**Product:** self-driving dry floor cleaner for airport halls

**Who and why**
- Terminal cleaning teams must vacuum carpet and pick up litter among passengers, day and night, with fewer staff.

**Cleaning**
- At least 1,000 m² an hour, carpet and hard floor, indoors and dry
- Takes dust and loose litter up to 20 mm thick
- Cleans to the wall with its body 30 mm away
- Holds 10 l of dust and 1.5 l of litter; emptied without tools
- Sealed suction at least 15 kPa
- When only travelling, the main sweeping gear is 20 mm off the floor

**Size and handling**
- Passes 800 mm doorways; at most 1,000 mm long and high
- At most 100 kg empty
- Staff can push it by hand; the handle takes 200 N

**Driving and safety**
- Climbs carpeted ramps of 4°
- Stops within 0.4 m on the level if power fails, and holds on the ramp
- Stops when touched at the front or front corners; never drives over a stair edge
- IEC 63327
- Below 70 dB(A) at 1 m

**Energy**
- 25.6 V nominal, 900 W at most
- 2.5 h of work; recharged in 2.5 h
- Fits our dock: two contacts, 392 and 446 mm above the floor, 30 A, up to 50 mm off centre

**Business**
- 2,000 a year for three years
- Factory cost at most €5,000, tooling included

**Maker**
- A mid-sized cleaning machine firm with its own assembly, welding, paint and machine shops. Suppliers nearby offer castings, extrusions, plastics of all kinds, rubber, sheet metal, springs, tube work, electronics and catalogue drives.

# The design

**What the brief asks in numbers**

I plan for 90 kg empty and 95 kg with dirt.

- Ramp: 95 × 9.81 × sin 4° = 65 N, plus 47 N of rolling drag on carpet (5 % assumed), is 112 N. Speeding up at 0.5 m/s² adds 48 N.
- Area: 1,000 m²/h at 1 m/s needs a 280 mm path before overlap and turns.
- Energy: 2.5 h on a 25.6 V, 60 Ah pack (1,536 Wh) allows 614 W on average.

**Litter and dust need two ways in**

1. *A roller throws litter into a tray; a blower takes the dust.* Suction alone loses. A mouth 386 mm wide and 20 mm high has 7,720 mm², against 1,018 mm² in a 36 mm bore, so air at the mouth is 7.6 times slower than in the pipe. The roller is 100 mm in diameter and 386 mm long. At 1,200 rpm its tips run at 6.3 m/s. Litter lifts a trailing rubber flap and is thrown back up it into the tray.

2. *Two side brushes reach the wall.* Their tips stand about 368 mm from the centreline and the body 323 mm, so they reach 45 mm further. Each 1.5 N·m motor gives 12 N at the tips.

3. *The roller is belt driven.* The motor's 0.48 N·m through 24 and 60 teeth gives 1.2 N·m, or 1.1 N·m after losses. That is 22 N at the bristles. Each shaft runs in two sealed 6001 bearings.

**A deck that follows the floor and still lifts**

4. *Two equal yokes, 120 mm between pivots, carry the deck level.* A single hinge at the same rear pivot loses. Lifting the roller 30 mm, 200 mm ahead of the hinge, raises the hood's front by 58 mm, to 168 mm, and the chassis underside is at 159 mm. Kept level, the hood top rises to 140 mm.

5. *A 500 N self-locking actuator lifts the deck, which weighs less than 130 N with a full tray (estimate).* Its lower pin runs in a slot. Let down, the deck rests on two gauge wheels with the bristles pressed by 3 mm, and can move 7 mm down and 18 mm up. The hood's front floor is then 25 mm above the ground, so 20 mm litter passes.

**Carrying 95 kg on three points**

6. *Two driven wheels at the rear, one castor in front.* Castors at both ends would need suspension to keep the drive wheels loaded. Three points always touch.

7. *Direct-drive 200 mm hub motors.* With the deck up, the ramp asks 5.6 N·m a wheel against 6 rated. When sweeping, the roller's bristles push the machine back with up to 22 N, which makes 6.7; speeding up as well asks 9.1 against 15 peak. Geared motors with chains would add parts and upkeep for torque that is needed only for short spells.

8. *Spring-applied brakes, 8 N·m each, close when the drive rail is dead.* They give 160 N. From 1 m/s, 95 / (2 × 160) = 0.30 m.

**A frame without press tools**

9. *Three steel levels: a 5 mm chassis, a 3 mm shelf and a 3 mm top ring, joined by folded walls.* The cost aim decides this. A welded tube frame needs jigs, and brackets for every unit; laser-cut sheet brings its holes and tabs with it. One wall design serves four places. The 15 kg battery lies low, close to the axle.

10. *The handle is 28 × 1.5 mm steel tube with one bend.* Of 200 N pushed level, 126 N acts across the legs, 257 mm beyond the feet. That is 16.2 N·m a leg, or 21 MPa.

**Holding a vacuum in a plastic drum**

11. *A 400 W blower hangs under a moulded bag chamber.* It reaches 24 kPa sealed, and a relief valve opens at 20 kPa. The cover then feels about 1.3 kN, so it is domed and ribbed. About 1.2 kN lifts the chamber floor, shared by 12 screws at 100 N each.

12. *The exhaust passes a muffler with a foam ring and a felt-lined hose to the rear grille.* The noise limit asks for both.

**Seeing, touching and stopping**

13. A laser scanner looks out through the slot above the bumper. A downward camera sees the floor from about 0.17 m ahead of the bumper, and two drop sensors back it up at low speed. The sprung bumper moves 12 mm; switching edges guard the corners. The stop button has two channels, and either cuts the drive rail.

**How each family is made**

- *Covers, chamber, muffler, end cap:* injection-moulded ABS. The brush hub is glass-filled nylon; the flat hatch and the lid's glass are cut from sheet. Twenty-four tools at an assumed average of €30,000 cost €120 a machine over 6,000 machines. Thermoforming saves tools but needs trimming and bonded bosses. Moulding asks for draft, even walls and thin ribs.
- *Frame, deck, brackets:* laser-cut and folded S235, powder coated or zinc plated. Bends have a radius of one thickness.
- *Tray:* folded 430 stainless, which a magnet holds.
- *Roller core and inlet pipe:* sawn PVC pipe.
- *Shafts and bearing housings:* turned. *Axle blocks and charging bars:* milled. These volumes don't repay dies.
- *Flaps, seals, foam rings:* die cut.
- *Bought:* motors, brakes, castor, actuator, battery, sensors, computer, hoses, bag, filter and hinges.

**Cables and hoses**

- Battery, main fuse, isolator and contactor ride on one tray with one keyed plug.
- The roller motor's lead is the only cable to the deck. The ribbed suction hose stretches with it.
- The lid's leads pass beside its hinges with slack.

**Order of assembly**

1. Build the deck, suction unit, battery tray and lid on benches.
2. Hang the deck on the chassis; add scanner, castor, wheels and side brush motors.
3. Fit bumper, pods and rear skirt.
4. Raise the lower walls, drivers and actuator; then the shelf with the suction unit, electronics, upper walls and top ring.
5. Add shoulder, handle, front camera, filter, bag and lid.
6. Slide in the battery tray from behind. Fit side panels, flanks and rear cover, then the front panel.
7. Fit roller, tray, doors and side brushes.

**Service**

- Bag: open the lid and undo two thumb screws.
- Tray: open the left door and pull.
- Roller: undo two thumb screws behind the same door.
- Side brushes: pull them off their shafts, where magnets hold them.

**Check against the brief**

- 1,000 m²/h: to be tested. 0.386 m × 1 m/s gives 1,390, which leaves 28 % for overlap and turns.
- Litter 20 mm: the 25 mm passage is met; the throw is to be tested.
- Wall 30 mm: met, 45 mm.
- Dust 10 l: met, about 11 l inside the bag as it sits round the inlet pipe. Litter 1.5 l: to be tested; 1.1 l lies below the lip and a slope of about 0.7 l can heap above it.
- Emptying without tools: met.
- Suction 15 kPa: the blower and the valve allow 20 kPa; the seals are to be tested.
- Gear 20 mm up: met, 30 mm. The side brushes stay on the floor.
- 800 mm doorway: met, 647 mm over the body and about 736 mm over the bristles.
- Length: met, about 890 mm from bristles to handle, of 1,000 allowed. Height: met, 890 mm of 1,000.
- 100 kg: to be tested; 90 kg is a planning figure.
- Pushing by hand: to be tested. Levers behind the side doors free the brakes; level carpet then asks about 47 N with the deck up, on the assumed drag. The drag of a deck left down is to be worked out.
- Handle 200 N: to be tested. The tube holds with 21 MPa against a yield strength of 235; the welded feet and the frame's tabs are still to be proved.
- Ramp: to be tested. With the deck up, 5.6 against 6 N·m is too close while drag and weight are assumed; both must be measured before release. Sweeping up it can ask 6.7, above the rating but below the peak, so the motors' heat is to be tested, as is grip.
- Power-off stop: to be tested. 0.30 m of braking leaves 0.10 m, or 0.1 s, for the brakes to close. Ramp hold: met, 160 N against 65 N.
- Stop on touch: to be tested. From 0.25 m/s the brakes alone need 19 mm and full motor braking 10 mm, after up to 3 mm of switch travel. A hard touch can therefore use up the bumper's 12 mm. A safety-rated scanner must hold the machine to 0.05 m/s before anyone ahead can be touched: 3 mm of switch travel and 1 mm of braking then leave 8 mm, or 0.16 s, for the brakes to close. It costs money, room and, in crowds, area swept. How far the corners' 14 mm edges still yield after they switch must be worked out too.
- Stair edge: to be tested. The drop sensors look 90 mm ahead of the castor wheel, enough only below 0.4 m/s with an assumed 0.1 s of delay; at full speed the camera must see the edge, and nothing backs it up. Drop sensors that look at least 0.45 m ahead of that wheel must replace these, for 0.30 m of braking, 0.10 m run in the delay and 0.05 m in hand; their place and range are to be worked out. Nothing watches for an edge behind, so reversing needs drop sensors there too.
- IEC 63327 and 70 dB(A): to be tested.
- 25.6 V: met. 900 W: to be tested. Blower, roller and wheel ratings add up to 850 W, and the rest could pass the limit if all ran at full rating. The base board must then slow the blower to keep the total within 900 W, at some cost in suction.
- 2.5 h of work: to be tested; the blower must run below full power.
- Recharge in 2.5 h: 60 Ah at 30 A takes 2 h; the slow end of the charge is to be tested.
- Dock: met. The bars sit at 392 and 446 mm. Each 140 mm bar reaches 70 mm either side of centre, against 50 asked, and the charging diode and its fuse are rated 40 A, against 30.
- €5,000: not costed; all parts, tools and labour must be priced before release. Untooled sheet parts, four like walls, stock pipe and catalogue drives serve it; the safety-rated scanner works against it.

Two more weak spots are left for test. With the hose blocked, an estimated 6 l/s carries off the blower's heat; 400 W would warm it by about 55 K, close to what ABS bears, so the blower must then be throttled. And 20 kPa on the blower seal's 56 mm opening lifts with 49 N, against 15 N of weight, so the foam above must hold the blower down.

Open points, not yet in the model that follows:

- Scanner with its speed limit, and drop sensors that look further ahead, and others behind: all hold up release.
- Power limit of the blower: a matter for the base board's program, which must have it before release.

design.py (build123d, millimetres) builds the pieces and their assembly, and ends with product, the parts list, where each made piece names the folder of its shop programs. Its other words: bodies: what moves as one, the first standing still; joins: how the copies of a body hold; joints: a tree, each at 0 in the pose drawn; stops: copies that meet at the end of a range; loops: pins that close a linkage; couples: gears, screws, belts and cables; followers: pushed along until they touch; rolls: how it runs on the floor; springs: their two ends; cables: drawn only; order: each copy with the way it comes from, and how far; show: about six seconds of the product at work; along: threaded on before the wire is fixed; slings: cloth or cord fast to two bodies; yearly: how many are made in a year; spec: the ratings, loads, sizes and flows of such a product; drives: what moves each axis; tools: tool points with their payload. Part 1 of 5:

FILE: design.py
"""Autonomous vacuum sweeper. It faces -y, its left side is +x, and the origin lies on the floor under its middle."""
import math
from functools import cache

from build123d import *


ADD, CUT, KEEP = Mode.ADD, Mode.SUBTRACT, Mode.INTERSECT
SIDES = (1, -1)
FAR = 1000

# ---- Bought: swivel castor
CASTOR_D = 75  # wheel diameter
CASTOR_W = 25  # tread width
CASTOR_H = 100  # total height, floor to plate top
CASTOR_PL = 77  # plate length
CASTOR_PW = 67  # plate width
CASTOR_PT = 2.5  # plate thickness
CASTOR_HX = 61.5  # bolt holes apart, along the plate's length
CASTOR_HY = 51.5  # bolt holes apart, along its width
CASTOR_HOLE = 8.2  # bolt hole
CASTOR_OFF = 30  # axle behind the swivel axis
CASTOR_HUB = 32  # hub length, between the fork's legs
CASTOR_AXLE = 8  # axle bolt
CASTOR_T = 2.5  # fork sheet thickness
CASTOR_RACE = 50  # diameter of the swivel bearing
CASTOR_RH = 9  # height of the swivel bearing

# ---- Bought: linear actuator of the deck
LIFT_RET = 190  # pin to pin, drawn in; its end switches are set to a stroke of 40
LIFT_PIN = 6.4  # pin holes
LIFT_LUG = 20  # rear eye's width and thickness
LIFT_SLOT = 0  # slot across both eyes for a flat tab, 0 in solid eyes that go inside a fork
LIFT_ROD = 20  # rod diameter, also the front eye's thickness
LIFT_TUBE = 33  # tube diameter
LIFT_MOTOR = 38  # motor diameter
LIFT_OFF = 38  # tube's axis to motor's axis
LIFT_CAN = 58  # motor length above the gearbox
LIFT_GEAR = 30  # gearbox height

# ---- Bought: gear motor of the side brushes
GEARED_D = 36  # gearbox diameter
GEARED_MOTOR = 35.8  # motor diameter
GEARED_GEAR = 39.5  # gearbox length, longer with each stage
GEARED_CAN = 57  # motor length behind it
GEARED_ENC = 0  # encoder's length behind the motor, without its plug; 0 without one
GEARED_SHAFT = 8  # shaft diameter
GEARED_FLAT = 7  # shaft thickness at the flat
GEARED_CUT = 15  # length of the flat
GEARED_E = 20  # shaft length from the front face
GEARED_BOSS = 22  # centring boss diameter
GEARED_BH = 2.5  # centring boss height
GEARED_PCD = 28  # bolt circle
GEARED_N = 4  # tapped holes
GEARED_MS = 3  # thread of the holes
GEARED_DEEP = 7  # depth of the holes

# ---- Bought: stop button
BUTTON_D = 22  # threaded body in the hole
BUTTON_COLLAR = 29.5  # collar diameter
BUTTON_COLLAR_H = 11  # collar height
BUTTON_HEAD = 40  # mushroom head diameter
BUTTON_HEAD_H = 19  # head height
BUTTON_RISE = 39  # head's top above the panel, without a key
BUTTON_TRAVEL = 5  # travel to the latch
BUTTON_KEY_D = 0  # lock barrel in the head, 0 for twist release
BUTTON_PANEL = 2  # panel thickness that it is drawn for
BUTTON_MAX_PANEL = 5  # thickest panel
BUTTON_NUT = 29  # fixing ring diameter
BUTTON_NUT_H = 6  # fixing ring height
BUTTON_DEEP = 47  # depth behind the panel's front, without solder tabs
BUTTON_BLOCK_W = 10  # width of one contact block
BUTTON_BLOCK_L = 38  # length of the contact blocks
BUTTON_BLOCKS = 2  # contact blocks side by side
BUTTON_SCREW = 5.5  # head of a terminal screw, turned from behind (0: solder tabs)
BUTTON_TERM_W = 0  # solder tab's width (0: screw terminals)
BUTTON_TERM_T = 0  # solder tab's thickness
BUTTON_TERM_L = 0  # solder tab's length

# ---- Bought: torque hinge of the lid
STAY_L = 60  # length along the pin
STAY_W = 60  # width, open flat
STAY_T = 7  # leaf thickness
STAY_K = 16  # barrel diameter
STAY_PIN = 8  # pin diameter
STAY_HAND = 1  # 1 left: the fixed leaf at the left, seen from the front with the longer barrel at the bottom; -1 right
STAY_SPLIT = 37.2  # length of the fixed leaf's barrel
STAY_PX = 36  # screw pitch across the pin
STAY_PY = 36  # screw pitch along the pin
STAY_HOLE = 6.4  # screw hole
STAY_SINK = 12.8  # countersink diameter
STAY_HEEL = (11.5, 16, 5)  # the stop on the fixed leaf, which the other meets when flat: reach past the pin, width, thickness

# ---- Bought: pulley on the roller motor
PINION_TEETH = 24  # teeth
PINION_OD = 22.16  # diameter over the teeth
PINION_DEPTH = 1.28  # groove depth
PINION_TOP = 2  # groove width at the mouth
PINION_BOT = 1.84  # groove width at the bottom
PINION_ROUND = 0.88  # groove corner radius
PINION_FACE = 10.3  # width between the flanges
PINION_FD = 26  # flange diameter
PINION_FT = 1.2  # flange thickness
PINION_HUB = 16  # hub diameter
PINION_HUBL = 7.5  # hub length
PINION_L = 20.2  # length overall
PINION_BORE = 8  # bore, H8
PINION_KEYW = 0  # keyway width, 0 if none
PINION_KEYH = 0  # keyway depth in the hub, 0 if none
PINION_SCREW = 4  # set screw thread
PINION_SCREWL = 3  # set screw length
PINION_SOCKET = 2  # hexagon key across flats

# ---- Bought: pulley on the roller
PULLEY_TEETH = 60  # teeth
PULLEY_OD = 56.53  # diameter over the teeth
PULLEY_DEPTH = 1.28  # groove depth
PULLEY_TOP = 2  # groove width at the mouth
PULLEY_BOT = 1.84  # groove width at the bottom
PULLEY_ROUND = 0.88  # groove corner radius
PULLEY_FACE = 10.3  # width between the flanges
PULLEY_FD = 61  # flange diameter
PULLEY_FT = 1.2  # flange thickness
PULLEY_HUB = 33  # hub diameter
PULLEY_HUBL = 7.5  # hub length
PULLEY_L = 20.2  # length overall
PULLEY_BORE = 10  # bore, H8
PULLEY_KEYW = 0  # keyway width, 0 if none
PULLEY_KEYH = 0  # keyway depth in the hub, 0 if none
PULLEY_SCREW = 5  # set screw thread
PULLEY_SCREWL = 10  # set screw length
PULLEY_SOCKET = 2.5  # hexagon key across flats

# ---- Bought: toothed belt
BELT_PITCH = 3  # tooth pitch
BELT_W = 9  # belt width
BELT_TEETH = 115  # teeth in the whole loop
BELT_BACK = 0.799  # back of the belt, outside the pitch line
BELT_PLD = 0.381  # land between the teeth, inside the pitch line
BELT_TOOTH = [[0.354, 1.148], [0.653, 0.944], [0.877, 0.553], [1.1, 0]]  # half a tooth's outline: along the belt from its middle, depth below the land
BELT_N1 = 60  # teeth of pulley 1
BELT_N2 = 24  # teeth of pulley 2
BELT_C = 108.13  # distance between the pulleys' axes
BELT_GAP = 0  # gap between the ends of an open belt, in the lower run; 0 for an endless belt

# ---- Bought: bumper switch
SWITCH_HX = -8.6  # lever's hinge along x
SWITCH_HY = 7.6  # lever's hinge above the mounting holes
SWITCH_REACH = 16  # lever's length from its hinge
SWITCH_LIFT = 12.5  # lever's slope when free; it is drawn pressed flat
SWITCH_WIDE = 3.6  # lever width
SWITCH_L = 19.8  # case length
SWITCH_H = 10.2  # case height
SWITCH_T = 6.4  # case thickness
SWITCH_BELOW = 2.9  # mounting holes above the case's foot
SWITCH_PITCH = 9.5  # between the mounting holes
SWITCH_HOLE = 2.35  # mounting hole
SWITCH_PX = -2.5  # plunger from the middle, along x
SWITCH_PD = 2  # plunger diameter
SWITCH_TX = [-8, 0.8, 8]  # terminals along x
SWITCH_TERM_W = 3.2  # terminal width
SWITCH_TERM_L = 6.4  # terminal length
SWITCH_TERM_T = 0.5  # terminal thickness
SWITCH_EYE = 1.6  # hole in the terminal, 0 for none

# ---- Outer form. A row is a section: height in front, height behind, half width, front y, rear y, fullness
WALL, SEAM, DRAFT, WIDEST_Y = 3, 1.2, 1.5, 30
BODY_ROWS = [
    (120, 120, 292, -346, 388, 2.8),
    (210, 220, 289, -344, 384, 2.8),
    (305, 335, 284, -338, 378, 2.8),
    (400, 480, 275, -327, 370, 2.7),
    (460, 590, 267, -314, 365, 2.65),
    (485, 636, 263, -309, 362, 2.6),
    (515, 672, 246, -302, 346, 2.6),
    (545, 702, 241, -295, 342, 2.55),
    (615, 775, 231, -277, 336, 2.5),
    (715, 880, 214, -246, 324, 2.4),
]
RIM_ROW = (686, 846, 219, -255, 328, 2.43)
RIM_WIDTH, RIM_TOP, GUTTER_DEPTH, SHOULDER_WALL = 14, 843.5, 28, 4
PANEL_FOOT, FLANK_FOOT, FLANK_END, REAR_FOOT = 231, 166, 206, 187  # the rear cover slides off over the skirt
REAR_SEAM = 3  # wider than the others, so that the panels' tips keep their draft
BAND_LINE = [(-420, 673), (100, 577, 400), (420, 648)]  # between the white panels and the shoulder: y, z, radius
FLANK_LINE = [(-201, 100), (-196, 300, 400), (-140, 478, 100), (206, 574, 600), (420, 594)]
STRIP_WIDTH, STRIP_DEPTH, GUIDE_END = 11, 2.6, 290
GATE_PAD = (267, 27, 533)  # the flat that the side panel's sprue is cut from
FRONT_HALF_FOOT, FRONT_HALF_TOP, FRONT_TOP = 150, 90, 648
SCOOP_TOP, SCOOP_FOOT = (-255, 618, 46), (-330, 405, 88)  # its floor: y, z, half width
SCOOP_FLARE = 38
SLOT_Z, SLOT_LENGTH, SLOT_HEIGHT = 629, 62, 10
SONAR_X, SONAR_Z, SONAR_D, SONAR_BEZEL, SONAR_SEAT_Y = (49, 75), 406, 16, 22, -321
SIDE_SONAR_Y, SIDE_SONAR_Z, SIDE_SONAR_SEAT_X = (-40, 0), 265, 284
SKIRT_ROW = (314, -398, 408, 2.8)  # half width, front y, rear y, fullness
SKIRT_FOOT, SKIRT_TOP, SKIRT_CHAMFER, SKIRT_LIP, REAR_SKIRT_PROUD, REAR_SKIRT_Y = 45, 186, 13, (7, 4), 7, 191
BUMPER_HALF, BUMPER_TOP, BUMPER_TUCK = 175, 205, 22
BUMPER_EDGE = [(-200, 91), (-158, 91), (-85, 57, 120), (85, 57, 120), (158, 91), (200, 91)]  # x, z, radius
LASER_NOTCH = [(56, -312), (32, -340, 8)]  # in the bumper's top: x, y, radius
POD_OUT_X, POD_FRONT_Y, POD_BACK_Y, POD_CORNER, POD_FOOT, POD_TOP, POD_CHAMFER = 291, -368, -250, 45, 78, 196, 15
GUARD_Z, GUARD_HIGH, GUARD_OUT, GUARD_START_X, GUARD_END_Y = 90, 14, 15, 220, -275
GUARD_CAP, GUARD_LEAD_Y = (4, 1), -290  # its end caps: length, and how far they stand proud
DOOR_EDGE = [(-270, 84), (-215, 84), (-150, 45, 80), (200, 45)]
LID_TOP_Z, LID_TILT, GLASS_T, LID_GAP = 819, 7.5, 2, 3  # the top's height at y = 0; it falls toward the front
GLASS_ROW = (0, 0, 172, -168, 278, 2.4)
LID_ROWS = [(-160, -160, 198, -222, 303, 2.4), (-13, -13, 187, -195, 297, 2.4), (0, 0, 174, -170, 286, 2.4)]
HINGE_PIN, HINGE_X, HINGE_PITCH, HINGE_BACK, HINGE_NOTCH = (280, -22), 32, 36, 8, (67, -3.5)  # on the lid: y, z
NOTCH_HALF, NOTCH_TOP = 80, 771
EYE_HALF, EYE_FOOT, EYE_TOP, EYE_FRONT_Y, EYE_BACK_Y, EYE_Z, EYE_WINDOW = 76, 682, 731, -229, -166, 707, (74, 23)
EYE_EAR_X, EYE_EAR_Z = 92, 704
SCREEN_Y, SCREEN_OUTER, SCREEN_PICTURE = 48, (256, 168), (218, 137)
STOP_Y, STOP_WELL_D, STOP_WELL_DEPTH, STOP_HOLE = 200, 58, 15, 22.3  # IEC 60947-5-1 panel hole
SKY_CAMERA_Y, SKY_WINDOW = -100, (70, 26)
HANDLE_D, HANDLE_WALL, HANDLE_X, HANDLE_RISE = 28, 1.5, 216, 39
HANDLE_ROOT, HANDLE_START, HANDLE_REACH = (150, 648), 55, 362  # y, z where its slope starts, and how far along that the tube starts and ends
HANDLE_BOLTS, TRIM_BOSS, FOOT_SPAN, FOOT_WIDTH, FOOT_T = (10, 42), 26, (-1, 105), 30, 5  # along the slope
TRIM_MIDDLE, TRIM_WALL = 66, 2.5
TRIM_ROWS = [(165, 180, 68), (219, 170, 60), (233, 160, 52), (239, 140, 38), (242, 104, 20)]  # x, length, width
BAR_Z, BAR_SIZE, BAR_SEAT_Y, BAR_SCREW_X, BAR_THREAD = (446, 392), (140, 24, 10), 362, 50, (6.5, 8.5)
POST_SIZE, POST_HOLE, LUG_SIZE = (6, 15, 6, 10), 14, (12, 1.5, 7, 22)  # a brass post takes each bar's current through the wall
REAR_EYE, REAR_EYE_SIZE, REAR_EYE_D = (0, 348, 535), (104, 34), 18
HATCH, HATCH_SIZE, HATCH_SCREW = (0, 373, 262), (90, 130), 56
KNOB_Z, KNOB_D = 246, 22  # the isolator's knob in the hatch
LOUVRES, LOUVRE_AT, LOUVRE_STEP, LOUVRE_SIZE, LOUVRE_SLANT = 8, (182, 265, 703), (-5.6, 5.4, 0.2), (2.4, 26), 6  # under the handle's legs
RECESS = [(59, 668, 5), (116, 667, 5), (127, 744, 5), (59, 735, 5)]  # the shallow wedge in the shoulder's side: y, z, radius
RECESS_X, RECESS_SWING, RECESS_LEAN = 235.2, 3, 9
VENT_X, VENT_WIDTH, VENT_SPANS = 118, 8, ((200, 332), (344, 552))
OUTLET_AT, OUTLET_D, OUTLET_SLOT, OUTLET_PITCH = (-163, 305, 258), 74, 6, 10  # the exhaust's socket and grille in the rear cover

# ---- Frame
CHASSIS_T, CHASSIS_TOP = 5, 164
CHASSIS_Z = CHASSIS_TOP - CHASSIS_T
PLATE_T, THIN_T, STOREY = 3, 2, 228
SHELF_Z = CHASSIS_TOP + STOREY
SHELF_TOP = SHELF_Z + PLATE_T
RING_Z = SHELF_TOP + STOREY
RING_TOP = RING_Z + PLATE_T
LOW_Z, MID_Z, HIGH_Z = CHASSIS_TOP + 20, SHELF_Z - 17, RING_Z - 17
# Where the covers are held: the seat on the frame's tab, for the left side. The white panels push on with ball studs, the others are screwed
FRONT_SEATS = [(95, -304, MID_Z), (82, -250, HIGH_Z)]
SIDE_SEATS = [(205, -235, MID_Z), (192, -160, HIGH_Z), (200, 255, HIGH_Z - 12)]
FLANK_SEATS = [(255, -90, MID_Z), (255, 150, MID_Z), (272, -125, LOW_Z), (272, 55, LOW_Z)]
REAR_SEATS = [(160, 322, MID_Z), (185, 326, LOW_Z + 20)]  # the battery's tray comes out between these tabs
SHOULDER_SEATS = [(128, -135, RING_TOP + 50), (112, 215, RING_TOP + 150)]
POD_SEATS = [(190, -346, CHASSIS_TOP), (255, -262, CHASSIS_TOP)]
SKIRT_SEATS = [(266, 260, CHASSIS_TOP), (100, 391, CHASSIS_TOP)]
BUMPER_SEATS = [(120, -352, CHASSIS_TOP + 0.2), (95, -285, CHASSIS_TOP + 0.2)]  # far apart, so that a low knock doesn't jam it
BUMPER_SLOTS = (6.5, 8, 10, 10)  # only one guides it; the others take up its shrinkage and let it skew
BUMPER_TRAVEL = 12
BUMPER_SPRING_X, BUMPER_PAD_Y, BUMPER_STOPS_X, CHASSIS_NOSE = 62, -389, (20, 40, 80, 110, 125), -366
STRIKER_Y, SWITCH_X = -325, 82  # at rest the bumper holds both switches pressed, and it lets them go within 3 mm
BALL_GROMMET, BALL_D, BALL_GAP, BALL_THREAD = (10, 5, PLATE_T), 7, 4, 7  # the gap lies between a tab and the panel's boss
STUD_SIZE, STUD_SUNK, GLIDE_WASHER = (6, 10, 5, 9.5), 2.8, (18, 6.4, 1.6)
DOOR_HINGE, DOOR_HINGE_HOLES, DOOR_CATCH = (314, 166, 122), (12, 15), (272, -224, 138)  # the catch's tab hangs ahead of the tray's way out
SPRING_D, SPRING_WIRE, SPRING_FITTED, SPRING_FREE = 10, 0.8, 30, 42
BUFFER_AT, LID_OPEN, LID_RANGE = (166, -100), 80, 90 + LID_TILT  # wide open, its hinges lie flat on their own stops, clear of the rim
BOSS_D, PILOT_D, WELL_D, RIB_T = 8.5, 3.3, 10, 1.8
CLEAR = {3: 3.4, 4: 4.5, 5: 5.5, 6: 6.6, 8: 9}
CLINCH = {4: 5.4, 5: 6.4, 6: 8.7}  # holes for self-clinching nuts
CHAMBER_Y, CHAMBER_OPENING = 25, 322
WALL_X, WALL_Y, WALL_FOOT, WALL_HEAD, WALL_FLANGE, WALL_ARCH, WALL_KNEE = 188, 60, 225, 150, 27, 68, 84
WALL_SCREW_X, WALL_FOOT_SCREW, WALL_HEAD_SCREW = 171, 205, 130
CROSS_Y, CROSS_HALF, CROSS_FOOT_SCREW, CROSS_HEAD_SCREW = 56, 158, (120, 41), (140, 73)
BAFFLE_Y, BAFFLE_HALF, BAFFLE_TOP, BAFFLE_SCREW, SADDLE_X, SADDLE_Z = -236, 226, 242, (150, -221), (-90, 58, 148), 213
STAND_SCREW, STAND_TOE = (32, 301), [(64, 299.5), (40, 307.5)]  # the driver comes down behind the lid
EYE_FOOT_SCREW, EYE_BRACKET_Y, EYE_PLATE = (60, -149), EYE_BACK_Y + THIN_T, (200, 34)
LOOM_AT, STRIP_LEAD, RING_LEAD_Y = (118, -140), (260, -192, 245), 309.5
LOOK_DOWN, DOWN_EDGE_Y, DOWN_REACH = 40, -211, 31  # the lenses stand close behind the slot, and see the floor from 0.17 m ahead of the bumper on
HANDLE_TAB_Y, HANDLE_TAB_LENGTH = 55, 310
LEAD_GROMMET, WHEEL_GROMMET, LOOM_GROMMET, GROMMET_LIP = (20, 15, THIN_T), (25, 22.8, CHASSIS_T), (44, 38, PLATE_T), (2.5, 2)  # hole, bore, sheet
WHEEL_LEAD, RING_LOOMS = (175, 84), [(0, 228), (124, -180), (-124, -180)]
BAFFLE_LEADS, EYE_LEAD = [(x, BAFFLE_Y, CHASSIS_TOP + 24) for x in range(-110, 111, 55)], (0, EYE_BACK_Y, EYE_Z - 2)

# ---- Running gear
AXLE_Y, TRACK, WHEEL_D, WHEEL_WIDTH, AXLE_D, AXLE_FLAT, AXLE_END_X = 190, 434, 200, 50, 16, 7, 148
AXLE_Z = WHEEL_D / 2
BRAKE_SIZE, BRAKE_LEVER = (103, 43), 105
BLOCK_X, BLOCK_SIZE, BLOCK_BOLT, BLOCK_TAP_DEPTH = 172, (32, 70, 65.5), 23, 18
CAP_T, CAP_HOLE = 10, 10  # its screws are tightened to 6 N m
CASTOR_Y, CASTOR_HAT, HAT_SCREW = -285, (48, 84, 86), (69, 26)
BRUSH_AT, BRUSH_MOTOR_Z, BRUSH_SCREW, BRUSH_BRACKET, BRUSH_BRACKET_T = (243, -318), 84, (60, 10), (37, 72, 40), 4
POD_BACKING = (45.5, 47.5, 42.5)  # the bracket's plate lies close behind the pod's corner: reach, half width, radius
HUB_FOOT, HUB_RIM, HUB_TOP, HUB_D, HUB_WALL, TUFTS, TUFT_D, TUFT_ROOT, TUFT_DROP = 47, 67, 78.5, (40, 55), 3.5, 16, 5, (19, 58.5), 33
TUFT_BEND = [(70, 25.4, TUFT_DROP, 10), (92, 11.5, 26, 12), (110, 4.3, 13, 14), (125, 2.8, 0, 16)]  # as the floor bends it: radius, height, slope, width

# ---- Roller deck
ROLLER_Y, ROLLER_D, ROLLER_HALF, CORE_D, CORE_WALL = -15, 100, 193, 48, 2
ROLLER_Z = ROLLER_D / 2
DECK_HALF, DECK_FOOT, HOOD_FRONT, HOOD_REAR, HOOD_FLOOR, HOOD_TOP, HOOD_BEVEL, HOOD_LEDGE_Y = 202, 13, -204, 46, 28, 110, 32, -140
CHEEK_X = DECK_HALF + PLATE_T
CHEEK_LINE = [(-218, 26, 6), (-190, DECK_FOOT, 20), (70, DECK_FOOT, 6), (70, 84, 10), (28, 122, 10)]
TENON_X, TENON_WIDTH, TENONS_Y, TENON_Z, TENON_PLAY = CHEEK_X - 0.3, 16, (-170, -86), 32, 0.1  # tabs of the hood in slots of the cheeks
JIG_HOLE, JIG_D = (55, 56), 5  # the welding jig's pins go through hood and brackets; the holes are then welded shut
FLAP_STUDS, FLAP_Z, FLAP_HALF, FLAP_SPAN, FLAP_NOTCHES, FLAP_NOTCH = (-160, 0, 160), 21, 199.5, (-19, 7), range(-175, 176, 35), (12, 8)
RAMP_AT, RAMP_SLOPE, RAMP_SPAN, RAMP_BAR, RAMP_TENON = (-95, 48), 50, (-59, 7), 32, (-14, -2)  # the front flap trails: litter lifts it, and is thrown back up it into the tray
SIDE_SKIRT = [(58, -48, 2), (58, -18, 2), (31, -18, 2), (16, -33, 20)]  # about the roller's axis
GAUGE_AT, GAUGE_SIZE, GAUGE_HALF, GAUGE_WEB, GAUGE_AXLE = (-238, 28), (50, 19.6), 90, (36, 76), (8, 20, 6, 11)  # on these wheels the bristles are pressed by 3
SHAFT_D, SHAFT_COLLAR, BEARING_SIZE, DOG_PIN, DOG_HOLE, DOG_X, DOG_TIP = 12, (16, 4), (12, 28, 8), (4, 24), 3.97, 168, 12
PLUG_X, PLUG_LENGTH, PLUG_RIM, END_PLAY = 181, 22, (50, 2), 1
HOUSING_FLANGE, HOUSING_D, HOUSING_LIP, HOUSING_PCD, DOWEL_LENGTH, DOWEL_HOLE = (58, 5), 36, (24, 3), 47, 8, 4.05
PULLEY_X, MOTOR_LEAN, MOTOR_D, MOTOR_LENGTH, MOTOR_PCD = 208.5, 28, 57, 110, 45
MOTOR_Y, MOTOR_Z = ROLLER_Y - BELT_C * math.sin(math.radians(MOTOR_LEAN)), ROLLER_Z + BELT_C * math.cos(math.radians(MOTOR_LEAN))
BELT_COVER, MOTOR_SLOT = (35, 28, 30, 2), (-5.5, 1.5)  # with the motor slid in, the belt passes over the flanges
CAP_SCREWS, CAP_R, CAP_DISH, SHAFT_HOLE = ((57, 58), (-52, 102)), 58, 57, 22
TRAY_Y, TRAY_TOP, TRAY_LIP, TRAY_T, TRAY_KNOB = (-200.5, -106.5), 98, 60, 1, (-154, 66)
LINK, LIFT, LINK_HALF, DECK_PIVOT_Y, DECK_PIVOT_Z, PIVOT_D, BUSH_D = 120, 30, 80, 66, (45, 100), 8, 10
SINK, FLOAT = 10, 25  # let down so far, the deck runs on its gauge wheels and follows the floor 7 down and 18 up
PIVOT_SIZE, BUSH_LENGTH, LINK_PLAY = (PIVOT_D, 10, 6, 11), 5.5, 1
HANGER_PIVOT_Y = DECK_PIVOT_Y + math.sqrt(LINK ** 2 - (LIFT / 2) ** 2)
HANGER_SCREW = (48, 14)
LIFT_Y, CLEVIS_PIN, LOWER_PIN, CLEVIS_GAP, CLEVIS_SCREW = -135, 23.5, 38.5, 21, 19
LIFT_LOW, LIFT_HIGH = HOOD_TOP + LOWER_PIN, SHELF_Z - CLEVIS_PIN

# ---- Suction
DUCT_AT, DUCT_D, SPIGOT_LENGTH, HOSE_SPAN, PIPE_SPAN = (88, -15), 40, 50, (134, 372), (348, 655)
ELBOW_R, ELBOW_REACH, ELBOW_SOCKET, BAG_GROOVE, BAG_COLLAR = 24, 60, 25, 32, (50, 3)
CHAMBER_R, CHAMBER_HEIGHT, CHAMBER_WALL, CHAMBER_RIM = 138, 342, 3.5, 159
FLOOR_RIBS_Y, FLOOR_RIB_X, FLOOR_RIB = (48, 100), 45, (2, 15)
CHAMBER_SCREWS = [*((x, FLOOR_RIBS_Y[0]) for x in (-105, -5, FLOOR_RIB_X, 110)), *((x, FLOOR_RIBS_Y[1]) for x in (-90, -25, FLOOR_RIB_X, 95)),
                  (FLOOR_RIB_X, -20), (FLOOR_RIB_X, -80), (0, 143), (85, -62)]  # they hold the floor down against the vacuum
RELIEF_AT, RELIEF_SIZE = (-45, 124), (20, 26, 28)  # with the hose blocked it spares the chamber and lets cooling air to the motor
GASKET_SIZE, GASKET_GROOVE, COVER_SCREW_X = (297, 287, 3), 2, 153
BLOWER_AT, BLOWER_D, BLOWER_SIZE, INLET_D, FILTER_SIZE, BAG_SIZE = (-45, -25), 130, (45, 88, 66), 50, (116, 88), (262, 232)
BLOWER_TOP, BLOWER_FLATS, SEAL_SIZE, SEAT_SIZE = SHELF_Z - 4, 76, (100, 56, 10), (132, 88, 4)
FILTER_CUFF = (64, 54, 12)
CAN_R, CAN_DEPTH, CAN_WALL, CAN_EAR, CAN_EARS = (69, 47), 170, 2.5, 86, (30, 150, 270)
CAN_SPIGOT, CAN_GROMMET, CAN_FOAM, OUTLET_FOAM = (56, 76), (16, 10.5, CAN_WALL), (93.5, 24, 12), (OUTLET_D, 42, 12)  # the hose covers the spigot between these radii
EXHAUST_WALL, EXHAUST_BEND, EXHAUST_END_Y = 1.5, 40, 322

# ---- Electrics
BATTERY_Y, BATTERY_SIZE, BATTERY_SCREW = 180, (280, 220, 180), (151, 92)
BATTERY_Z, TRAY_PIN, TRAY_PIN_SIZE, TRAY_SCREW = CHASSIS_TOP + PLATE_T, (100, 182), (6, 12), (45, 364)  # its tray hangs on two pins in front and has two screws behind
BATTERY_TRAY = [(159, 70, 4), (159, 292, 6), (126, 312, 6), (126, 352, 8), (58, 372, 8)]
BOARD_Y, BOARD_SIZE, BOARD_LIFT = -222, (170, 90, 1.6), 10
BOARD_HOLES = [(x, y) for x in (-79, 0, 79) for y in (-39, 39)]
BOARD_PLUGS = {"brush right": (-66, -37), "edge right": (-54, -37), "bumper right": (-45, -37), "drop right": (-35, -37), "sonars right": (-23.5, -37), "sonars front": (-11, -37),
               "lift": (12, -37), "sonars left": (25, -37), "drop left": (36, -37), "bumper left": (45.5, -37), "edge left": (54, -37), "brush left": (66, -37),
               "supply": (-68, 36), "contactor": (-53, 36), "stop": (-35, 37), "blower": (-15, 37), "light right": (10, 37), "light ring": (20, 37), "light left": (30, 37),
               "dock": (42, 37), "computer": (61, 36), "drives": (76, 12)}
LIDAR_Y, LIDAR_SIZE, LIDAR_SCREW, DEPTH_CAMERA, CAMERA_SCREW, CAMERA_SPACER = -275, (60, 42, 32), 22, (90, 25, 25), 22.5, 30
DROP_AT, DROP_SIZE, DROP_WINDOW = (44, -345), (16, 20, 14), 12  # they look down through the chassis, 90 ahead of the castor
DRIVER_Z, WHEEL_DRIVER_X, ROLLER_DRIVER_X = 265, 78, -90
COMPUTER_AT, SPEAKER_AT, DIODE_AT, BOARD_FUSE_AT, BLOCK_AT = (0, 246), (140, -205), (133, 250), (-133, 250), (-224, 38)
FUSE_AT, ISOLATOR_AT, CONTACTOR_AT, PLUG_AT = (-88, 308), (0, 332), (85, 330), (-84, 341)  # on the battery's tray
WHEEL_DRIVER, ROLLER_DRIVER, COMPUTER, FUSE, ISOLATOR, CONTACTOR, FUSE_BLOCK = (130, 97, 31), (76, 60, 28), (170, 120, 52), (56, 26, 26), (52, 52, 96), (46, 44, 58), (74, 46, 30)
DIODE, BATTERY_PLUG = (46, 44, 26), (54, 32, 24)
EAR, EAR_T = 6, 3  # their screws stand this far beyond the case, on feet this thick


# ---- Shapes that many pieces share

def sin(angle):
    return math.sin(math.radians(angle))


def cos(angle):
    return math.cos(math.radians(angle))


def tan(angle):
    return math.tan(math.radians(angle))


def both(points):
    """The points of the left side, and their twins on the right."""
    return [(side * x, *rest) for x, *rest in points for side in SIDES]


def facing(point, way):
    """A place whose z points that way."""
    return Plane(point, z_dir=way).location


def oval(z_front, z_rear, half, front, rear, fullness):
    """One section of a cover: a full oval in a plane that rises toward the rear."""
    points = []
    for angle in range(0, 360, 10):
        reach = (abs(sin(angle)) ** fullness + abs(cos(angle)) ** fullness) ** (-1 / fullness)
        y = WIDEST_Y + reach * cos(angle) * (rear - WIDEST_Y if cos(angle) > 0 else WIDEST_Y - front)
        points.append(Vector(half * reach * sin(angle), y, z_front + (z_rear - z_front) * (y - front) / (rear - front)))
    return Wire([Edge.make_spline(points, periodic=True, parameters=list(range(37)))])


def inset(row, by, lift=0):
    """The row drawn in all round within its own plane, and then lifted."""
    z_front, z_rear, half, front, rear, fullness = row
    rise = by * (z_rear - z_front) / (rear - front)
    return z_front + rise + lift, z_rear - rise + lift, half - by, front + by, rear - by, fullness


def hull(rows, ruled=True):
    return Solid.make_loft([oval(*row) for row in rows], ruled)


@cache
def body(depth=0):
    """The body's skin, or what lies so deep under it. The rows' corners are cut off twice, so that it flows."""
    rows = [inset(row, depth) for row in BODY_ROWS]
    for _ in range(2):
        rows = [rows[0], *([a + (b - a) * t for a, b in zip(p, q)] for p, q in zip(rows, rows[1:]) for t in (0.25, 0.75)), rows[-1]]
    return hull(rows, ruled=False)


def outline(corners):
    """A face from corners (u, v) or (u, v, radius)."""
    with BuildSketch() as sketch:
        with BuildLine():
            Polyline([corner[:2] for corner in corners], close=True)
        make_face()
        for u, v, *radius in corners:
            if radius:
                fillet(sketch.vertices().sort_by_distance((u, v, 0))[0], radius[0])
    face = sketch.face()
    return face if face.normal_at().Z > 0 else -face


def grown(face, by):
    return Face(face.outer_wire().offset_2d(by, Kind.INTERSECTION)) if by else face


def prism(face, plane, start, end):
    """The face laid on the plane and drawn out from start to end."""
    return Solid.extrude(plane.offset(start) * face, plane.z_dir * (end - start))


def flared(face, plane, start, end, angle=DRAFT):
    """The same with draft: it grows toward the end."""
    wide = grown(face, abs(end - start) * tan(angle))
    return Solid.make_loft([plane.offset(start) * face.outer_wire(), plane.offset(end) * wide.outer_wire()], True)


def slab(x, y, z):
    """A box between pairs of coordinates."""
    return Solid.make_box(*(abs(b - a) for a, b in (x, y, z)), Plane((min(x), min(y), min(z))))


def rod(point, way, d, length):
    return Solid.make_cylinder(d / 2, length, Plane(point, z_dir=way))


def taper(point, way, d, length, angle=1):
    """A drafted boss, well or cored hole, d across at the point."""
    return Solid.make_cone(d / 2, d / 2 + length * tan(angle), length, Plane(point, z_dir=way))


def rounded(width, height, radius, at=(0, 0)):
    u, v = at
    return outline([(u + i * width / 2, v + j * height / 2, radius) for i, j in ((-1, -1), (1, -1), (1, 1), (-1, 1))])


def pocket(width, height, radius, at, plane, start, end, angle):
    """A drafted hollow or pad whose corners keep one radius."""
    more = 2 * abs(end - start) * tan(angle)
    return Solid.make_loft([plane.offset(level) * rounded(width + by, height + by, radius, at).outer_wire() for level, by in ((start, 0), (end, more))], True)


def screw_bosses(seats, way, length=45, d=BOSS_D, hole=PILOT_D):
    """Takes bosses out of a cover's room: they grow from their seats into the wall, and are cored down to it."""
    add([taper(seat, way, d, length, 0.5) - taper(seat, way, hole, length, -0.5) for seat in seats], mode=CUT)


def rib(start, end, foot):
    """A drafted rib between two points of the plan, from its foot up into the wall."""
    start, end = Vector(start), Vector(end)
    half = Z.cross(end - start).normalized() * RIB_T / 2
    return flared(outline([tuple(corner)[:2] for corner in (start - half, end - half, end + half, start + half)]), PLAN, foot, foot + 60, 0.55)


def wells(seats, way, d=WELL_D, hole=CLEAR[4]):
    """Wells sunk from outside, each with a hole in its floor, which lies on the seat."""
    add([taper(Vector(seat) + way * WALL, way, d, 80) for seat in seats], mode=CUT)
    add([rod(Vector(seat) - way * 0.5, way, hole, WALL + 1) for seat in seats], mode=CUT)


def moulding(wall, outside):
    """A cover: its wall with all that stands inside it, cut to its outer form."""
    with BuildPart() as cover:
        add(wall)
        add(outside, mode=KEEP)
    return cover.part


def other_hand(piece):
    with BuildPart() as twin:
        add(piece)
        mirror(about=Plane.YZ, mode=Mode.REPLACE)
    return twin.part


X, Y, Z = Vector(1, 0, 0), Vector(0, 1, 0), Vector(0, 0, 1)
SIDE_VIEW, FRONT_VIEW, PLAN = Plane.YZ, Plane.XZ, Plane.XY


# ---- Body covers

def under_band(by=0):
    return grown(outline([*BAND_LINE, (420, 0), (-420, 0)]), by)


def flank_field(by=0):
    return grown(outline([*FLANK_LINE, (420, 100)]), by)


def front_field(by=0):
    lean = (FRONT_HALF_FOOT - FRONT_HALF_TOP) / (FRONT_TOP - PANEL_FOOT)
    corners = [(FRONT_HALF_FOOT + lean * (PANEL_FOOT - z), z) for z in (200, 700)]
    return grown(outline([*corners, *((-x, z) for x, z in corners[::-1])]), by)


def scoop(depth=0):
    """The hollow under the downward camera's slot."""
    (top_y, top_z, top_half), (foot_y, foot_z, foot_half) = SCOOP_TOP, SCOOP_FOOT
    length = math.hypot(top_y - foot_y, top_z - foot_z)
    floor = Plane((0, foot_y, foot_z), x_dir=X, z_dir=(0, foot_z - top_z, top_y - foot_y))
    shape = outline([(-foot_half, 0, 8), (foot_half, 0, 8), (top_half, length, 12), (-top_half, length, 12)])
    return flared(grown(shape, depth * tan((90 - SCOOP_FLARE) / 2)), floor, -depth, 40, SCOOP_FLARE)


def sonar_seats():
    return both([(x, SONAR_SEAT_Y, SONAR_Z) for x in SONAR_X])


def front_panel_wall():
    with BuildPart() as room:
        add(body(WALL))
        add(scoop(WALL), mode=CUT)
        screw_bosses([Vector(seat) - Y * BALL_GAP for seat in both(FRONT_SEATS)], -Y)
    with BuildPart() as wall:
        add(prism(front_field(-SEAM / 2), FRONT_VIEW, 200, 400))
        add(prism(under_band(-SEAM / 2), SIDE_VIEW, -200, 200), mode=KEEP)
        add(slab((-FAR, FAR), (-FAR, FAR), (0, PANEL_FOOT)), mode=CUT)
        add(room.part, mode=CUT)
        add([taper(Vector(seat) + Y * WALL, -Y, SONAR_BEZEL + 3, 20) for seat in sonar_seats()])
        add([rod(Vector(seat) + Y * 10, -Y, SONAR_D, 40) for seat in sonar_seats()], mode=CUT)
        add(prism(rounded(SLOT_LENGTH, SLOT_HEIGHT, 4.5, (0, SLOT_Z)), FRONT_VIEW, 230, 300), mode=CUT)
    return wall.part


def front_panel_outside():
    with BuildPart() as outside:
        add(body())
        add(scoop(), mode=CUT)
        add([taper(seat, -Y, SONAR_BEZEL + 0.5, 20) for seat in sonar_seats()], mode=CUT)
    return outside.part


def make_front_panel():
    return moulding(front_panel_wall(), front_panel_outside())


def side_panel_wall():
    with BuildPart() as room:
        add(body(WALL))
        screw_bosses([Vector(seat) + X * BALL_GAP for seat in SIDE_SEATS], X)
    with BuildSketch() as field:
        add(under_band(-SEAM / 2))
        add(flank_field(SEAM / 2), mode=CUT)
        add(outline([(-FAR, -1), (FAR, -1), (FAR, PANEL_FOOT), (-FAR, PANEL_FOOT)]), mode=CUT)
    with BuildPart() as wall:
        add(prism(field.faces().sort_by(SortBy.AREA)[-1], SIDE_VIEW, REAR_SEAM / 2, 320))
        add(prism(front_field(SEAM / 2), FRONT_VIEW, 0, 500), mode=CUT)
        add(room.part, mode=CUT)
    return wall.part


def side_panel_outside():
    with BuildPart() as outside:
        add([body(), rod(GATE_PAD, -X, 6.5, 20)])
    return outside.part


@cache
def make_side_panel_left():
    return moulding(side_panel_wall(), side_panel_outside())


def make_side_panel_right():
    return other_hand(make_side_panel_left())


def strip_lane(by=0):
    """The lane along the flank's edge in which the light strip lies."""
    with BuildSketch() as lane:
        add(flank_field(5))
        add(flank_field(-STRIP_WIDTH - by), mode=CUT)
        add(outline([(-300, PANEL_FOOT + 4 - by), (300, PANEL_FOOT + 4 - by), (300, 700), (-300, 700)]), mode=KEEP)
    return prism(lane.face(), SIDE_VIEW, 100, 330)


def side_sonar_seats():
    return [(SIDE_SONAR_SEAT_X, y, SIDE_SONAR_Z) for y in SIDE_SONAR_Y]


def flank_wall():
    with BuildPart() as room:
        add(body(WALL))
        add(strip_lane(WALL) - body(STRIP_DEPTH + WALL), mode=CUT)
        add([taper(seat, X, WELL_D + 2 * WALL, 60) for seat in FLANK_SEATS], mode=CUT)
        add([taper(Vector(seat) - X * WALL, X, SONAR_BEZEL + 5, 30) for seat in side_sonar_seats()], mode=CUT)
    with BuildPart() as wall:
        add(prism(flank_field(-SEAM / 2), SIDE_VIEW, 150, 320))
        add(slab((0, FAR), (-FAR, FLANK_END - SEAM / 2), (FLANK_FOOT, FAR)), mode=KEEP)
        add(slab((0, FAR), (REAR_SKIRT_Y - 2, FAR), (0, REAR_FOOT)), mode=CUT)
        add(room.part, mode=CUT)
        add(rod((200, *STRIP_LEAD[1:]), X, 4, 100), mode=CUT)
    return wall.part


def flank_outside():
    with BuildPart() as outside:
        add(body())
        add(strip_lane() - body(STRIP_DEPTH), mode=CUT)
        wells(FLANK_SEATS, X)  # the flank comes off by these four screws
        wells([Vector(seat) - X * WALL for seat in side_sonar_seats()], X, SONAR_BEZEL + 0.5, SONAR_D)
    return outside.part


@cache
def make_flank_left():
    return moulding(flank_wall(), flank_outside())


def make_flank_right():
    return other_hand(make_flank_left())


@cache
def make_light_strip_left():
    with BuildPart() as strip:
        add(prism(flank_field(-SEAM / 2), SIDE_VIEW, 150, 320))
        add(strip_lane(-0.3), mode=KEEP)
        add(slab((0, FAR), (FLANK_END - 1, FAR), (0, FAR)), mode=CUT)
        add(body(STRIP_DEPTH - 0.15), mode=CUT)
        add(body(), mode=KEEP)
    return strip.part


def make_light_strip_right():
    return other_hand(make_light_strip_left())


def guide_lane(by=0):
    """Where the light strip's glow runs on into the rear cover's upper edge."""
    with BuildSketch() as lane:
        add(flank_field(5))
        add(flank_field(-STRIP_WIDTH - by), mode=CUT)
        add(outline([(FLANK_END - 5, 500), (GUIDE_END + by, 500), (GUIDE_END + by, 700), (FLANK_END - 5, 700)]), mode=KEEP)
    return prism(lane.face(), SIDE_VIEW, -330, 330)


@cache
def make_light_guide_left():
    with BuildPart() as guide:
        add(prism(flank_field(-SEAM / 2), SIDE_VIEW, 150, 320))
        add(guide_lane(-0.1), mode=KEEP)
        add(slab((0, FAR), (0, FLANK_END + SEAM / 2), (0, FAR)), mode=CUT)
        add(body(WALL), mode=CUT)
        add(body(), mode=KEEP)
    return guide.part


def make_light_guide_right():
    return other_hand(make_light_guide_left())


def rear_pockets(by=0):
    """The hollows for the charging bars, the rear camera and the hatch."""
    places = [((0, BAR_SEAT_Y, z), (BAR_SIZE[0] + 4, BAR_SIZE[1] + 4)) for z in BAR_Z] + [(REAR_EYE, REAR_EYE_SIZE), (HATCH, HATCH_SIZE)]
    return [pocket(wide + 2 * by, high + 2 * by, 7 + by, (x, z), FRONT_VIEW, by - y, -400, 2) for (x, y, z), (wide, high) in places]


def hatch_screws():
    return [Vector(HATCH) + Z * side * HATCH_SCREW for side in SIDES]


def rear_cover_wall():
    with BuildPart() as room:
        add(body(WALL))
        add(rear_pockets(WALL), mode=CUT)
        add([taper(seat, Y, WELL_D + 2 * WALL, 60) for seat in both(REAR_SEATS)], mode=CUT)
        add([taper(seat - Y * 10, Y, BOSS_D, 9) for seat in hatch_screws()], mode=CUT)
        screw_bosses([OUTLET_AT], Y, 80, OUTLET_D + 4, OUTLET_D)
    with BuildPart() as wall:
        add(prism(flank_field(-SEAM / 2), SIDE_VIEW, -320, 320))
        add(slab((-FAR, FAR), (FLANK_END + SEAM / 2, FAR), (REAR_FOOT, FAR)), mode=KEEP)
        add([room.part, guide_lane()], mode=CUT)
        with BuildSketch(FRONT_VIEW.offset(-OUTLET_AT[1])):
            for aside in (OUTLET_PITCH * (k - 2.5) for k in range(6)):
                with Locations((OUTLET_AT[0] + aside, OUTLET_AT[2])):
                    SlotCenterToCenter(2 * math.sqrt((OUTLET_D / 2 - OUTLET_SLOT) ** 2 - aside ** 2), OUTLET_SLOT, rotation=90)
            for low, high in VENT_SPANS:
                with Locations(both([(VENT_X, (low + high) / 2)])):
                    SlotOverall(high - low, VENT_WIDTH, rotation=90)
            with Locations((0, HATCH[2])):
                RectangleRounded(HATCH_SIZE[0] - 16, HATCH_SIZE[1] - 36, 6)
            with Locations((0, REAR_EYE[2])):
                Circle(REAR_EYE_D / 2)
            with Locations(both([(BAR_SCREW_X, z) for z in BAR_Z])):
                Circle(CLEAR[5] / 2)
            with Locations([(0, z) for z in BAR_Z]):
                Circle(POST_HOLE / 2)
            with Locations([(0, seat.Z) for seat in hatch_screws()]):
                Circle(PILOT_D / 2)
        extrude(amount=-100, mode=CUT)
    return wall.part


def rear_cover_outside():
    with BuildPart() as outside:
        add(body())
        add(rear_pockets(), mode=CUT)
        wells(both(REAR_SEATS), Y)
    return outside.part


def make_rear_cover():
    return moulding(rear_cover_wall(), rear_cover_outside())


def make_hatch():
    with BuildPart() as hatch:
        with BuildSketch():
            RectangleRounded(HATCH_SIZE[0] - 2, HATCH_SIZE[1] - 2, 6)
            with GridLocations(0, 2 * HATCH_SCREW, 1, 2):
                Circle(CLEAR[4] / 2, mode=CUT)
            with Locations((0, HATCH[2] - KNOB_Z)):  # the isolator's knob
                Circle(KNOB_D / 2 + 2, mode=CUT)
        extrude(amount=WALL)
    return hatch.part


# ---- Shoulder, handle and lid

RIM_TILT = math.degrees(math.atan2(RIM_ROW[1] - RIM_ROW[0], RIM_ROW[4] - RIM_ROW[3]))
DECK = Plane((0, RIM_ROW[3], RIM_ROW[0] - GUTTER_DEPTH), x_dir=X, z_dir=(0, -sin(RIM_TILT), cos(RIM_TILT)))  # the floor under the lid
SLOPE = Plane((0, *HANDLE_ROOT), x_dir=(0, cos(HANDLE_RISE), sin(HANDLE_RISE)), z_dir=X)  # x runs up the handle's legs
LID_AT = Pos(0, 0, LID_TOP_Z) * Rot(LID_TILT, 0, 0)
HINGE_AT = (LID_AT * Pos(0, *HINGE_PIN)).position
STAND_Y = HINGE_AT.Y + HINGE_BACK


def on_slope(x, along):
    return SLOPE.from_local_coords((along, 0, x))


def on_deck(x, y):
    return Vector(x, y, DECK.origin.Z + (y - DECK.origin.Y) * tan(RIM_TILT))


def handle_windows():
    slot = rounded(136, FOOT_WIDTH + 5, 12, (TRIM_MIDDLE - 3, 0))
    return [flared(slot, SLOPE, side * 165, side * 300, 0.6) for side in SIDES]


def louvres(side):
    (wide, high), lean = LOUVRE_SIZE, LOUVRE_SLANT
    roots = [Vector(LOUVRE_AT) + Vector(LOUVRE_STEP) * k for k in range(LOUVRES)]
    return [flared(outline([(y, z), (y + wide, z), (y + wide + lean, z + high), (y + lean, z + high)]), SIDE_VIEW, side * (x - 32), side * (x + 8), 0.6) for x, y, z in roots]


def recess(side):
    floor = Plane((side * RECESS_X, *RECESS[0][:2]), z_dir=(side, tan(RECESS_SWING), tan(RECESS_LEAN)))
    return flared(outline(RECESS), SIDE_VIEW, side * 215, side * 280, 1).split(floor, Keep.TOP)


@cache
def shoulder_room():
    with BuildPart() as room:
        add(body(SHOULDER_WALL))
        add(prism(rounded(900, 1600, 1), DECK, -FAR, (GUTTER_DEPTH - SHOULDER_WALL) * cos(RIM_TILT)), mode=KEEP)
        add(hull([inset(RIM_ROW, RIM_WIDTH + 2 - SHOULDER_WALL, -GUTTER_DEPTH - SHOULDER_WALL), inset(RIM_ROW, RIM_WIDTH - SHOULDER_WALL - 0.4, 2)]), mode=CUT)
        add([taper(seat, Z, WELL_D + 2 + 2 * WALL, 20) for seat in both(SHOULDER_SEATS)], mode=CUT)
    return room.part


def shoulder_wall():
    with BuildPart() as wall:
        add(slab((-300, 300), (-400, 400), (500, 900)))
        add(prism(under_band(SEAM / 2), SIDE_VIEW, -320, 320), mode=CUT)
        add(shoulder_room(), mode=CUT)
        with BuildSketch(PLAN.offset(600)):
            with Locations((0, CHAMBER_Y)):
                Circle(CHAMBER_OPENING / 2)
            with Locations((0, STAND_Y - 11)):  # the hinges, their stand and the lid's loom
                RectangleRounded(2 * HINGE_NOTCH[0] + 10, 46, 4)
            add(grown(symmetric([(STAND_TOE[0][0], STAND_Y), *STAND_TOE]), 1))
            with Locations((0, STOP_Y + 5)):  # the stop button's contacts
                RectangleRounded(44, 66, 6)
            with Locations((0, RING_LEAD_Y)):
                Circle(2.5)
            with Locations((0, EYE_BACK_Y + 7)):  # the camera's bracket and leads
                RectangleRounded(2 * EYE_EAR_X + 22, 20, 4)
        extrude(amount=300, mode=CUT)
    return wall.part


def shoulder_outside():
    with BuildPart() as outside:
        add(body())
        add(hull([inset(RIM_ROW, -150, -400), inset(RIM_ROW, -20, -19), inset(RIM_ROW, 3)]), mode=KEEP)
        add(hull([inset(RIM_ROW, RIM_WIDTH + 2, -GUTTER_DEPTH), inset(RIM_ROW, RIM_WIDTH, -2.5), inset(RIM_ROW, RIM_WIDTH - 4, 1.5)]), mode=CUT)
        add(slab((-FAR, FAR), (-FAR, FAR), (RIM_TOP, FAR)), mode=CUT)
        wells(both(SHOULDER_SEATS), Z, WELL_D + 2, CLEAR[5])
    return outside.part


def make_shoulder():
    with BuildPart() as shoulder:
        add(moulding(shoulder_wall(), shoulder_outside()))
        add(handle_windows(), mode=CUT)
        for side in SIDES:
            add([*louvres(side), recess(side)], mode=CUT)
    return shoulder.part


def make_light_ring():
    with BuildPart() as ring:
        add(hull([inset(RIM_ROW, RIM_WIDTH + 2.5, lift - GUTTER_DEPTH) for lift in (0, 12)]))
        add(hull([inset(RIM_ROW, RIM_WIDTH + 6.5, lift - GUTTER_DEPTH) for lift in (-1, 13)]), mode=CUT)
        add(slab((-FAR, FAR), (-FAR, -130), (0, FAR)), mode=CUT)
    return ring.part


def make_handle():
    straight = HANDLE_REACH - HANDLE_X - HANDLE_START
    with BuildPart() as handle:
        with BuildLine():
            Line((HANDLE_X, 0), (HANDLE_X, straight))
            CenterArc((0, straight), HANDLE_X, 0, 180)
            Line((-HANDLE_X, straight), (-HANDLE_X, 0))
        with BuildSketch(Plane((HANDLE_X, 0, 0), z_dir=Y)):
            Circle(HANDLE_D / 2)
            Circle(HANDLE_D / 2 - HANDLE_WALL, mode=CUT)
        sweep()
    return handle.part


def make_handle_foot():
    with BuildPart() as foot:
        with BuildSketch():
            with Locations((sum(FOOT_SPAN) / 2, 0)):
                RectangleRounded(FOOT_SPAN[1] - FOOT_SPAN[0], FOOT_WIDTH, 10)
            with Locations([(along, 0) for along in HANDLE_BOLTS]):
                Circle(CLEAR[6] / 2, mode=CUT)
            with Locations((TRIM_BOSS, 0)):  # clear of the trim's grommet
                Circle(BALL_GROMMET[0] / 2 + GROMMET_LIP[0] + 0.5, mode=CUT)
        extrude(amount=FOOT_T)
    return foot.part


def trim_form(depth=0):
    rows = [(x - depth * k / 4, length - 2 * depth * (1 - k / 6), width - 2 * depth * (1 - k / 5)) for k, (x, length, width) in enumerate(TRIM_ROWS)]
    return Solid.make_loft([SLOPE.offset(x) * Pos(TRIM_MIDDLE, 0) * Wire([Edge.make_ellipse(length / 2, width / 2)]) for x, length, width in rows], True)


def handle_trim_wall():
    with BuildPart() as room:
        add(trim_form(TRIM_WALL))
        add(body(-0.5))
    with BuildPart() as wall:
        add(prism(rounded(200, 90, 5, (TRIM_MIDDLE, 0)), SLOPE, 175, 260))
        add(room.part, mode=CUT)
        seat = on_slope(HANDLE_X - HANDLE_D / 2, TRIM_BOSS)
        add(taper(seat, X, 10, 45, 0.6))  # for an M5 insert
        add(taper(seat, X, 5.98, TRIM_ROWS[-1][0] - TRIM_WALL - seat.X, -0.6), mode=CUT)
        r = HANDLE_D / 2 + 0.4
        notch = outline([(-60, -r - 1.6), (r, -r, r - 0.5), (r, r, r - 0.5), (-60, r + 1.6)])
        add(prism(notch, Plane(on_slope(HANDLE_X, TRIM_MIDDLE), x_dir=X, z_dir=SLOPE.x_dir), 0, 120), mode=CUT)
    return wall.part

@cache
def make_handle_trim_left():
    return moulding(handle_trim_wall(), trim_form())


def make_handle_trim_right():
    return other_hand(make_handle_trim_left())


def lid_form(depth=0):
    foot, edge, top = LID_ROWS
    return hull([inset(foot, depth, -depth), inset(edge, depth, -depth * 0.5), inset(top, depth * 0.4, -depth)])


def hinge_seats():
    return both([(HINGE_X + side * HINGE_PITCH / 2, HINGE_PIN[0] - HINGE_PITCH / 2, HINGE_PIN[1] + HINGE_BACK) for side in SIDES])


def lid_wall():
    with BuildPart() as room:
        add(lid_form(WALL))
        add(taper((0, STOP_Y, -STOP_WELL_DEPTH - WALL), Z, STOP_WELL_D + 2 * WALL, 30, 4), mode=CUT)
        add([taper(seat, Z, 12, 20) - rod(seat, Z, 7, 20) for seat in hinge_seats()], mode=CUT)  # for M6 inserts
        add([rib((x, HINGE_PIN[0] - 7), (x, STOP_Y if abs(x) < STOP_WELL_D / 2 else 135), z) - rod((x, y, z), Z, 7, 20) - rod((0, STOP_Y, z), Z, STOP_WELL_D + WALL, 70) for x, y, z in hinge_seats()], mode=CUT)
        add(rib((-128, 135), (128, 135), -12), mode=CUT)  # these ribs spread the hinges' friction
        add([flared(outline([(x - 0.8, -75), (x + 0.8, -75), (x + 0.8, 170), (x - 0.8, 170)]), PLAN, -11, 0, 0.7) for x in (-128, 128)], mode=CUT)
    with BuildPart() as wall:
        add(LID_AT.inverse() * prism(rounded(500, 700, 1, (0, 290)), DECK, LID_GAP, 200))
        add(LID_AT.inverse() * prism(outline([(NOTCH_HALF + 3, 640), (NOTCH_HALF - 4, NOTCH_TOP, 20), (4 - NOTCH_HALF, NOTCH_TOP, 20), (-NOTCH_HALF - 3, 640)]), FRONT_VIEW, 170, 300), mode=CUT)
        add(room.part, mode=CUT)
        add(prism(symmetric([(HINGE_NOTCH[0] + 2.5, -100), HINGE_NOTCH]), FRONT_VIEW, -330, 6 - HINGE_PIN[0]), mode=CUT)  # clear of the hinges' nuts
        with BuildSketch(PLAN.offset(5)):
            with Locations((0, SCREEN_Y)):
                RectangleRounded(SCREEN_OUTER[0] - 16, SCREEN_OUTER[1] - 16, 4)
            with Locations((0, SKY_CAMERA_Y)):
                RectangleRounded(SKY_WINDOW[0] - 18, SKY_WINDOW[1] - 8, 3)
            with Locations((0, STOP_Y)):
                Circle(STOP_HOLE / 2)
        extrude(amount=-30, mode=CUT)
    return wall.part


def lid_outside():
    with BuildPart() as outside:
        add(lid_form())
        add(taper((0, STOP_Y, -STOP_WELL_DEPTH), Z, STOP_WELL_D, 30, 4), mode=CUT)
    return outside.part


def make_lid():
    return moulding(lid_wall(), lid_outside())


def make_lid_glass():
    with BuildPart() as glass:
        with BuildSketch():
            add(Face(oval(*GLASS_ROW)))
            with Locations((0, SCREEN_Y)):
                RectangleRounded(SCREEN_OUTER[0] + 1, SCREEN_OUTER[1] + 1, 5, mode=CUT)
            with Locations((0, SKY_CAMERA_Y)):
                SlotOverall(SKY_WINDOW[0] + 1, SKY_WINDOW[1] + 1, mode=CUT)
            with Locations((0, STOP_Y)):
                Circle(STOP_WELL_D / 2 + 2, mode=CUT)
        extrude(amount=GLASS_T, dir=Z)
    return glass.part


def eye_form(depth=0):
    """The camera's housing: a nose on a plate that closes the lid's finger notch."""
    face = grown(outline([(EYE_HALF, EYE_FOOT, 5), (EYE_HALF - 5, EYE_TOP - 1, 22), (5 - EYE_HALF, EYE_TOP - 1, 22), (-EYE_HALF, EYE_FOOT, 5)]), -depth)
    rows = [(EYE_FRONT_Y + depth, -3 + depth * 0.6), (EYE_FRONT_Y + 3 + depth * 0.4, -1), (EYE_BACK_Y + 1, 0.5)]
    return Solid.make_loft([FRONT_VIEW.offset(-y) * grown(face, by).outer_wire() for y, by in rows], True)


def camera_housing_wall():
    edge = [(EYE_EAR_X + 8, EYE_FOOT - 2, 2), (EYE_EAR_X + 8, EYE_EAR_Z + 10, 6), (NOTCH_HALF + 3, EYE_TOP + 5), (NOTCH_HALF, NOTCH_TOP + 4, 12)]
    with BuildPart() as wall:
        add(prism(outline([*edge, *((-x, *rest) for x, *rest in edge[::-1])]), FRONT_VIEW, -EYE_BACK_Y, 250))
        add(eye_form(TRIM_WALL), mode=CUT)
        with BuildSketch(FRONT_VIEW.offset(160)):
            with Locations((0, EYE_Z)):
                SlotOverall(*EYE_WINDOW)
            with Locations(both([(EYE_EAR_X, EYE_EAR_Z)])):
                Circle(CLEAR[4] / 2)
        extrude(amount=100, mode=CUT)
    return wall.part


def camera_housing_outside():
    with BuildPart() as outside:
        add(slab((-200, 200), (EYE_BACK_Y - TRIM_WALL, -100), (600, 850)))
        add(eye_form())
    return outside.part


def make_camera_housing():
    return moulding(camera_housing_wall(), camera_housing_outside())


def make_camera_window():
    with BuildPart() as window:
        with BuildSketch():
            SlotOverall(EYE_WINDOW[0] + 10, EYE_WINDOW[1] + 8)
        extrude(amount=GLASS_T)
    return window.part


# ---- Bumper, pods and skirts

def skirt(top, depth=0):
    """The band round the foot of the body, with its chamfered top."""
    row = (top, top, *SKIRT_ROW)
    return hull([inset(row, depth - 3, -top), inset(row, depth, -SKIRT_CHAMFER - depth * 0.4), inset(row, SKIRT_CHAMFER + depth * 0.4, -depth)])


def foot_print(depth):
    """An upright prism on the body's second lowest section."""
    return hull([(z, z, *inset(BODY_ROWS[1], depth)[2:]) for z in (-10, 300)])


def below(edge, lift=0):
    """What lies under an edge line."""
    return outline([*((u, v + lift, *radius) for u, v, *radius in edge), (edge[-1][0], -20), (edge[0][0], -20)])
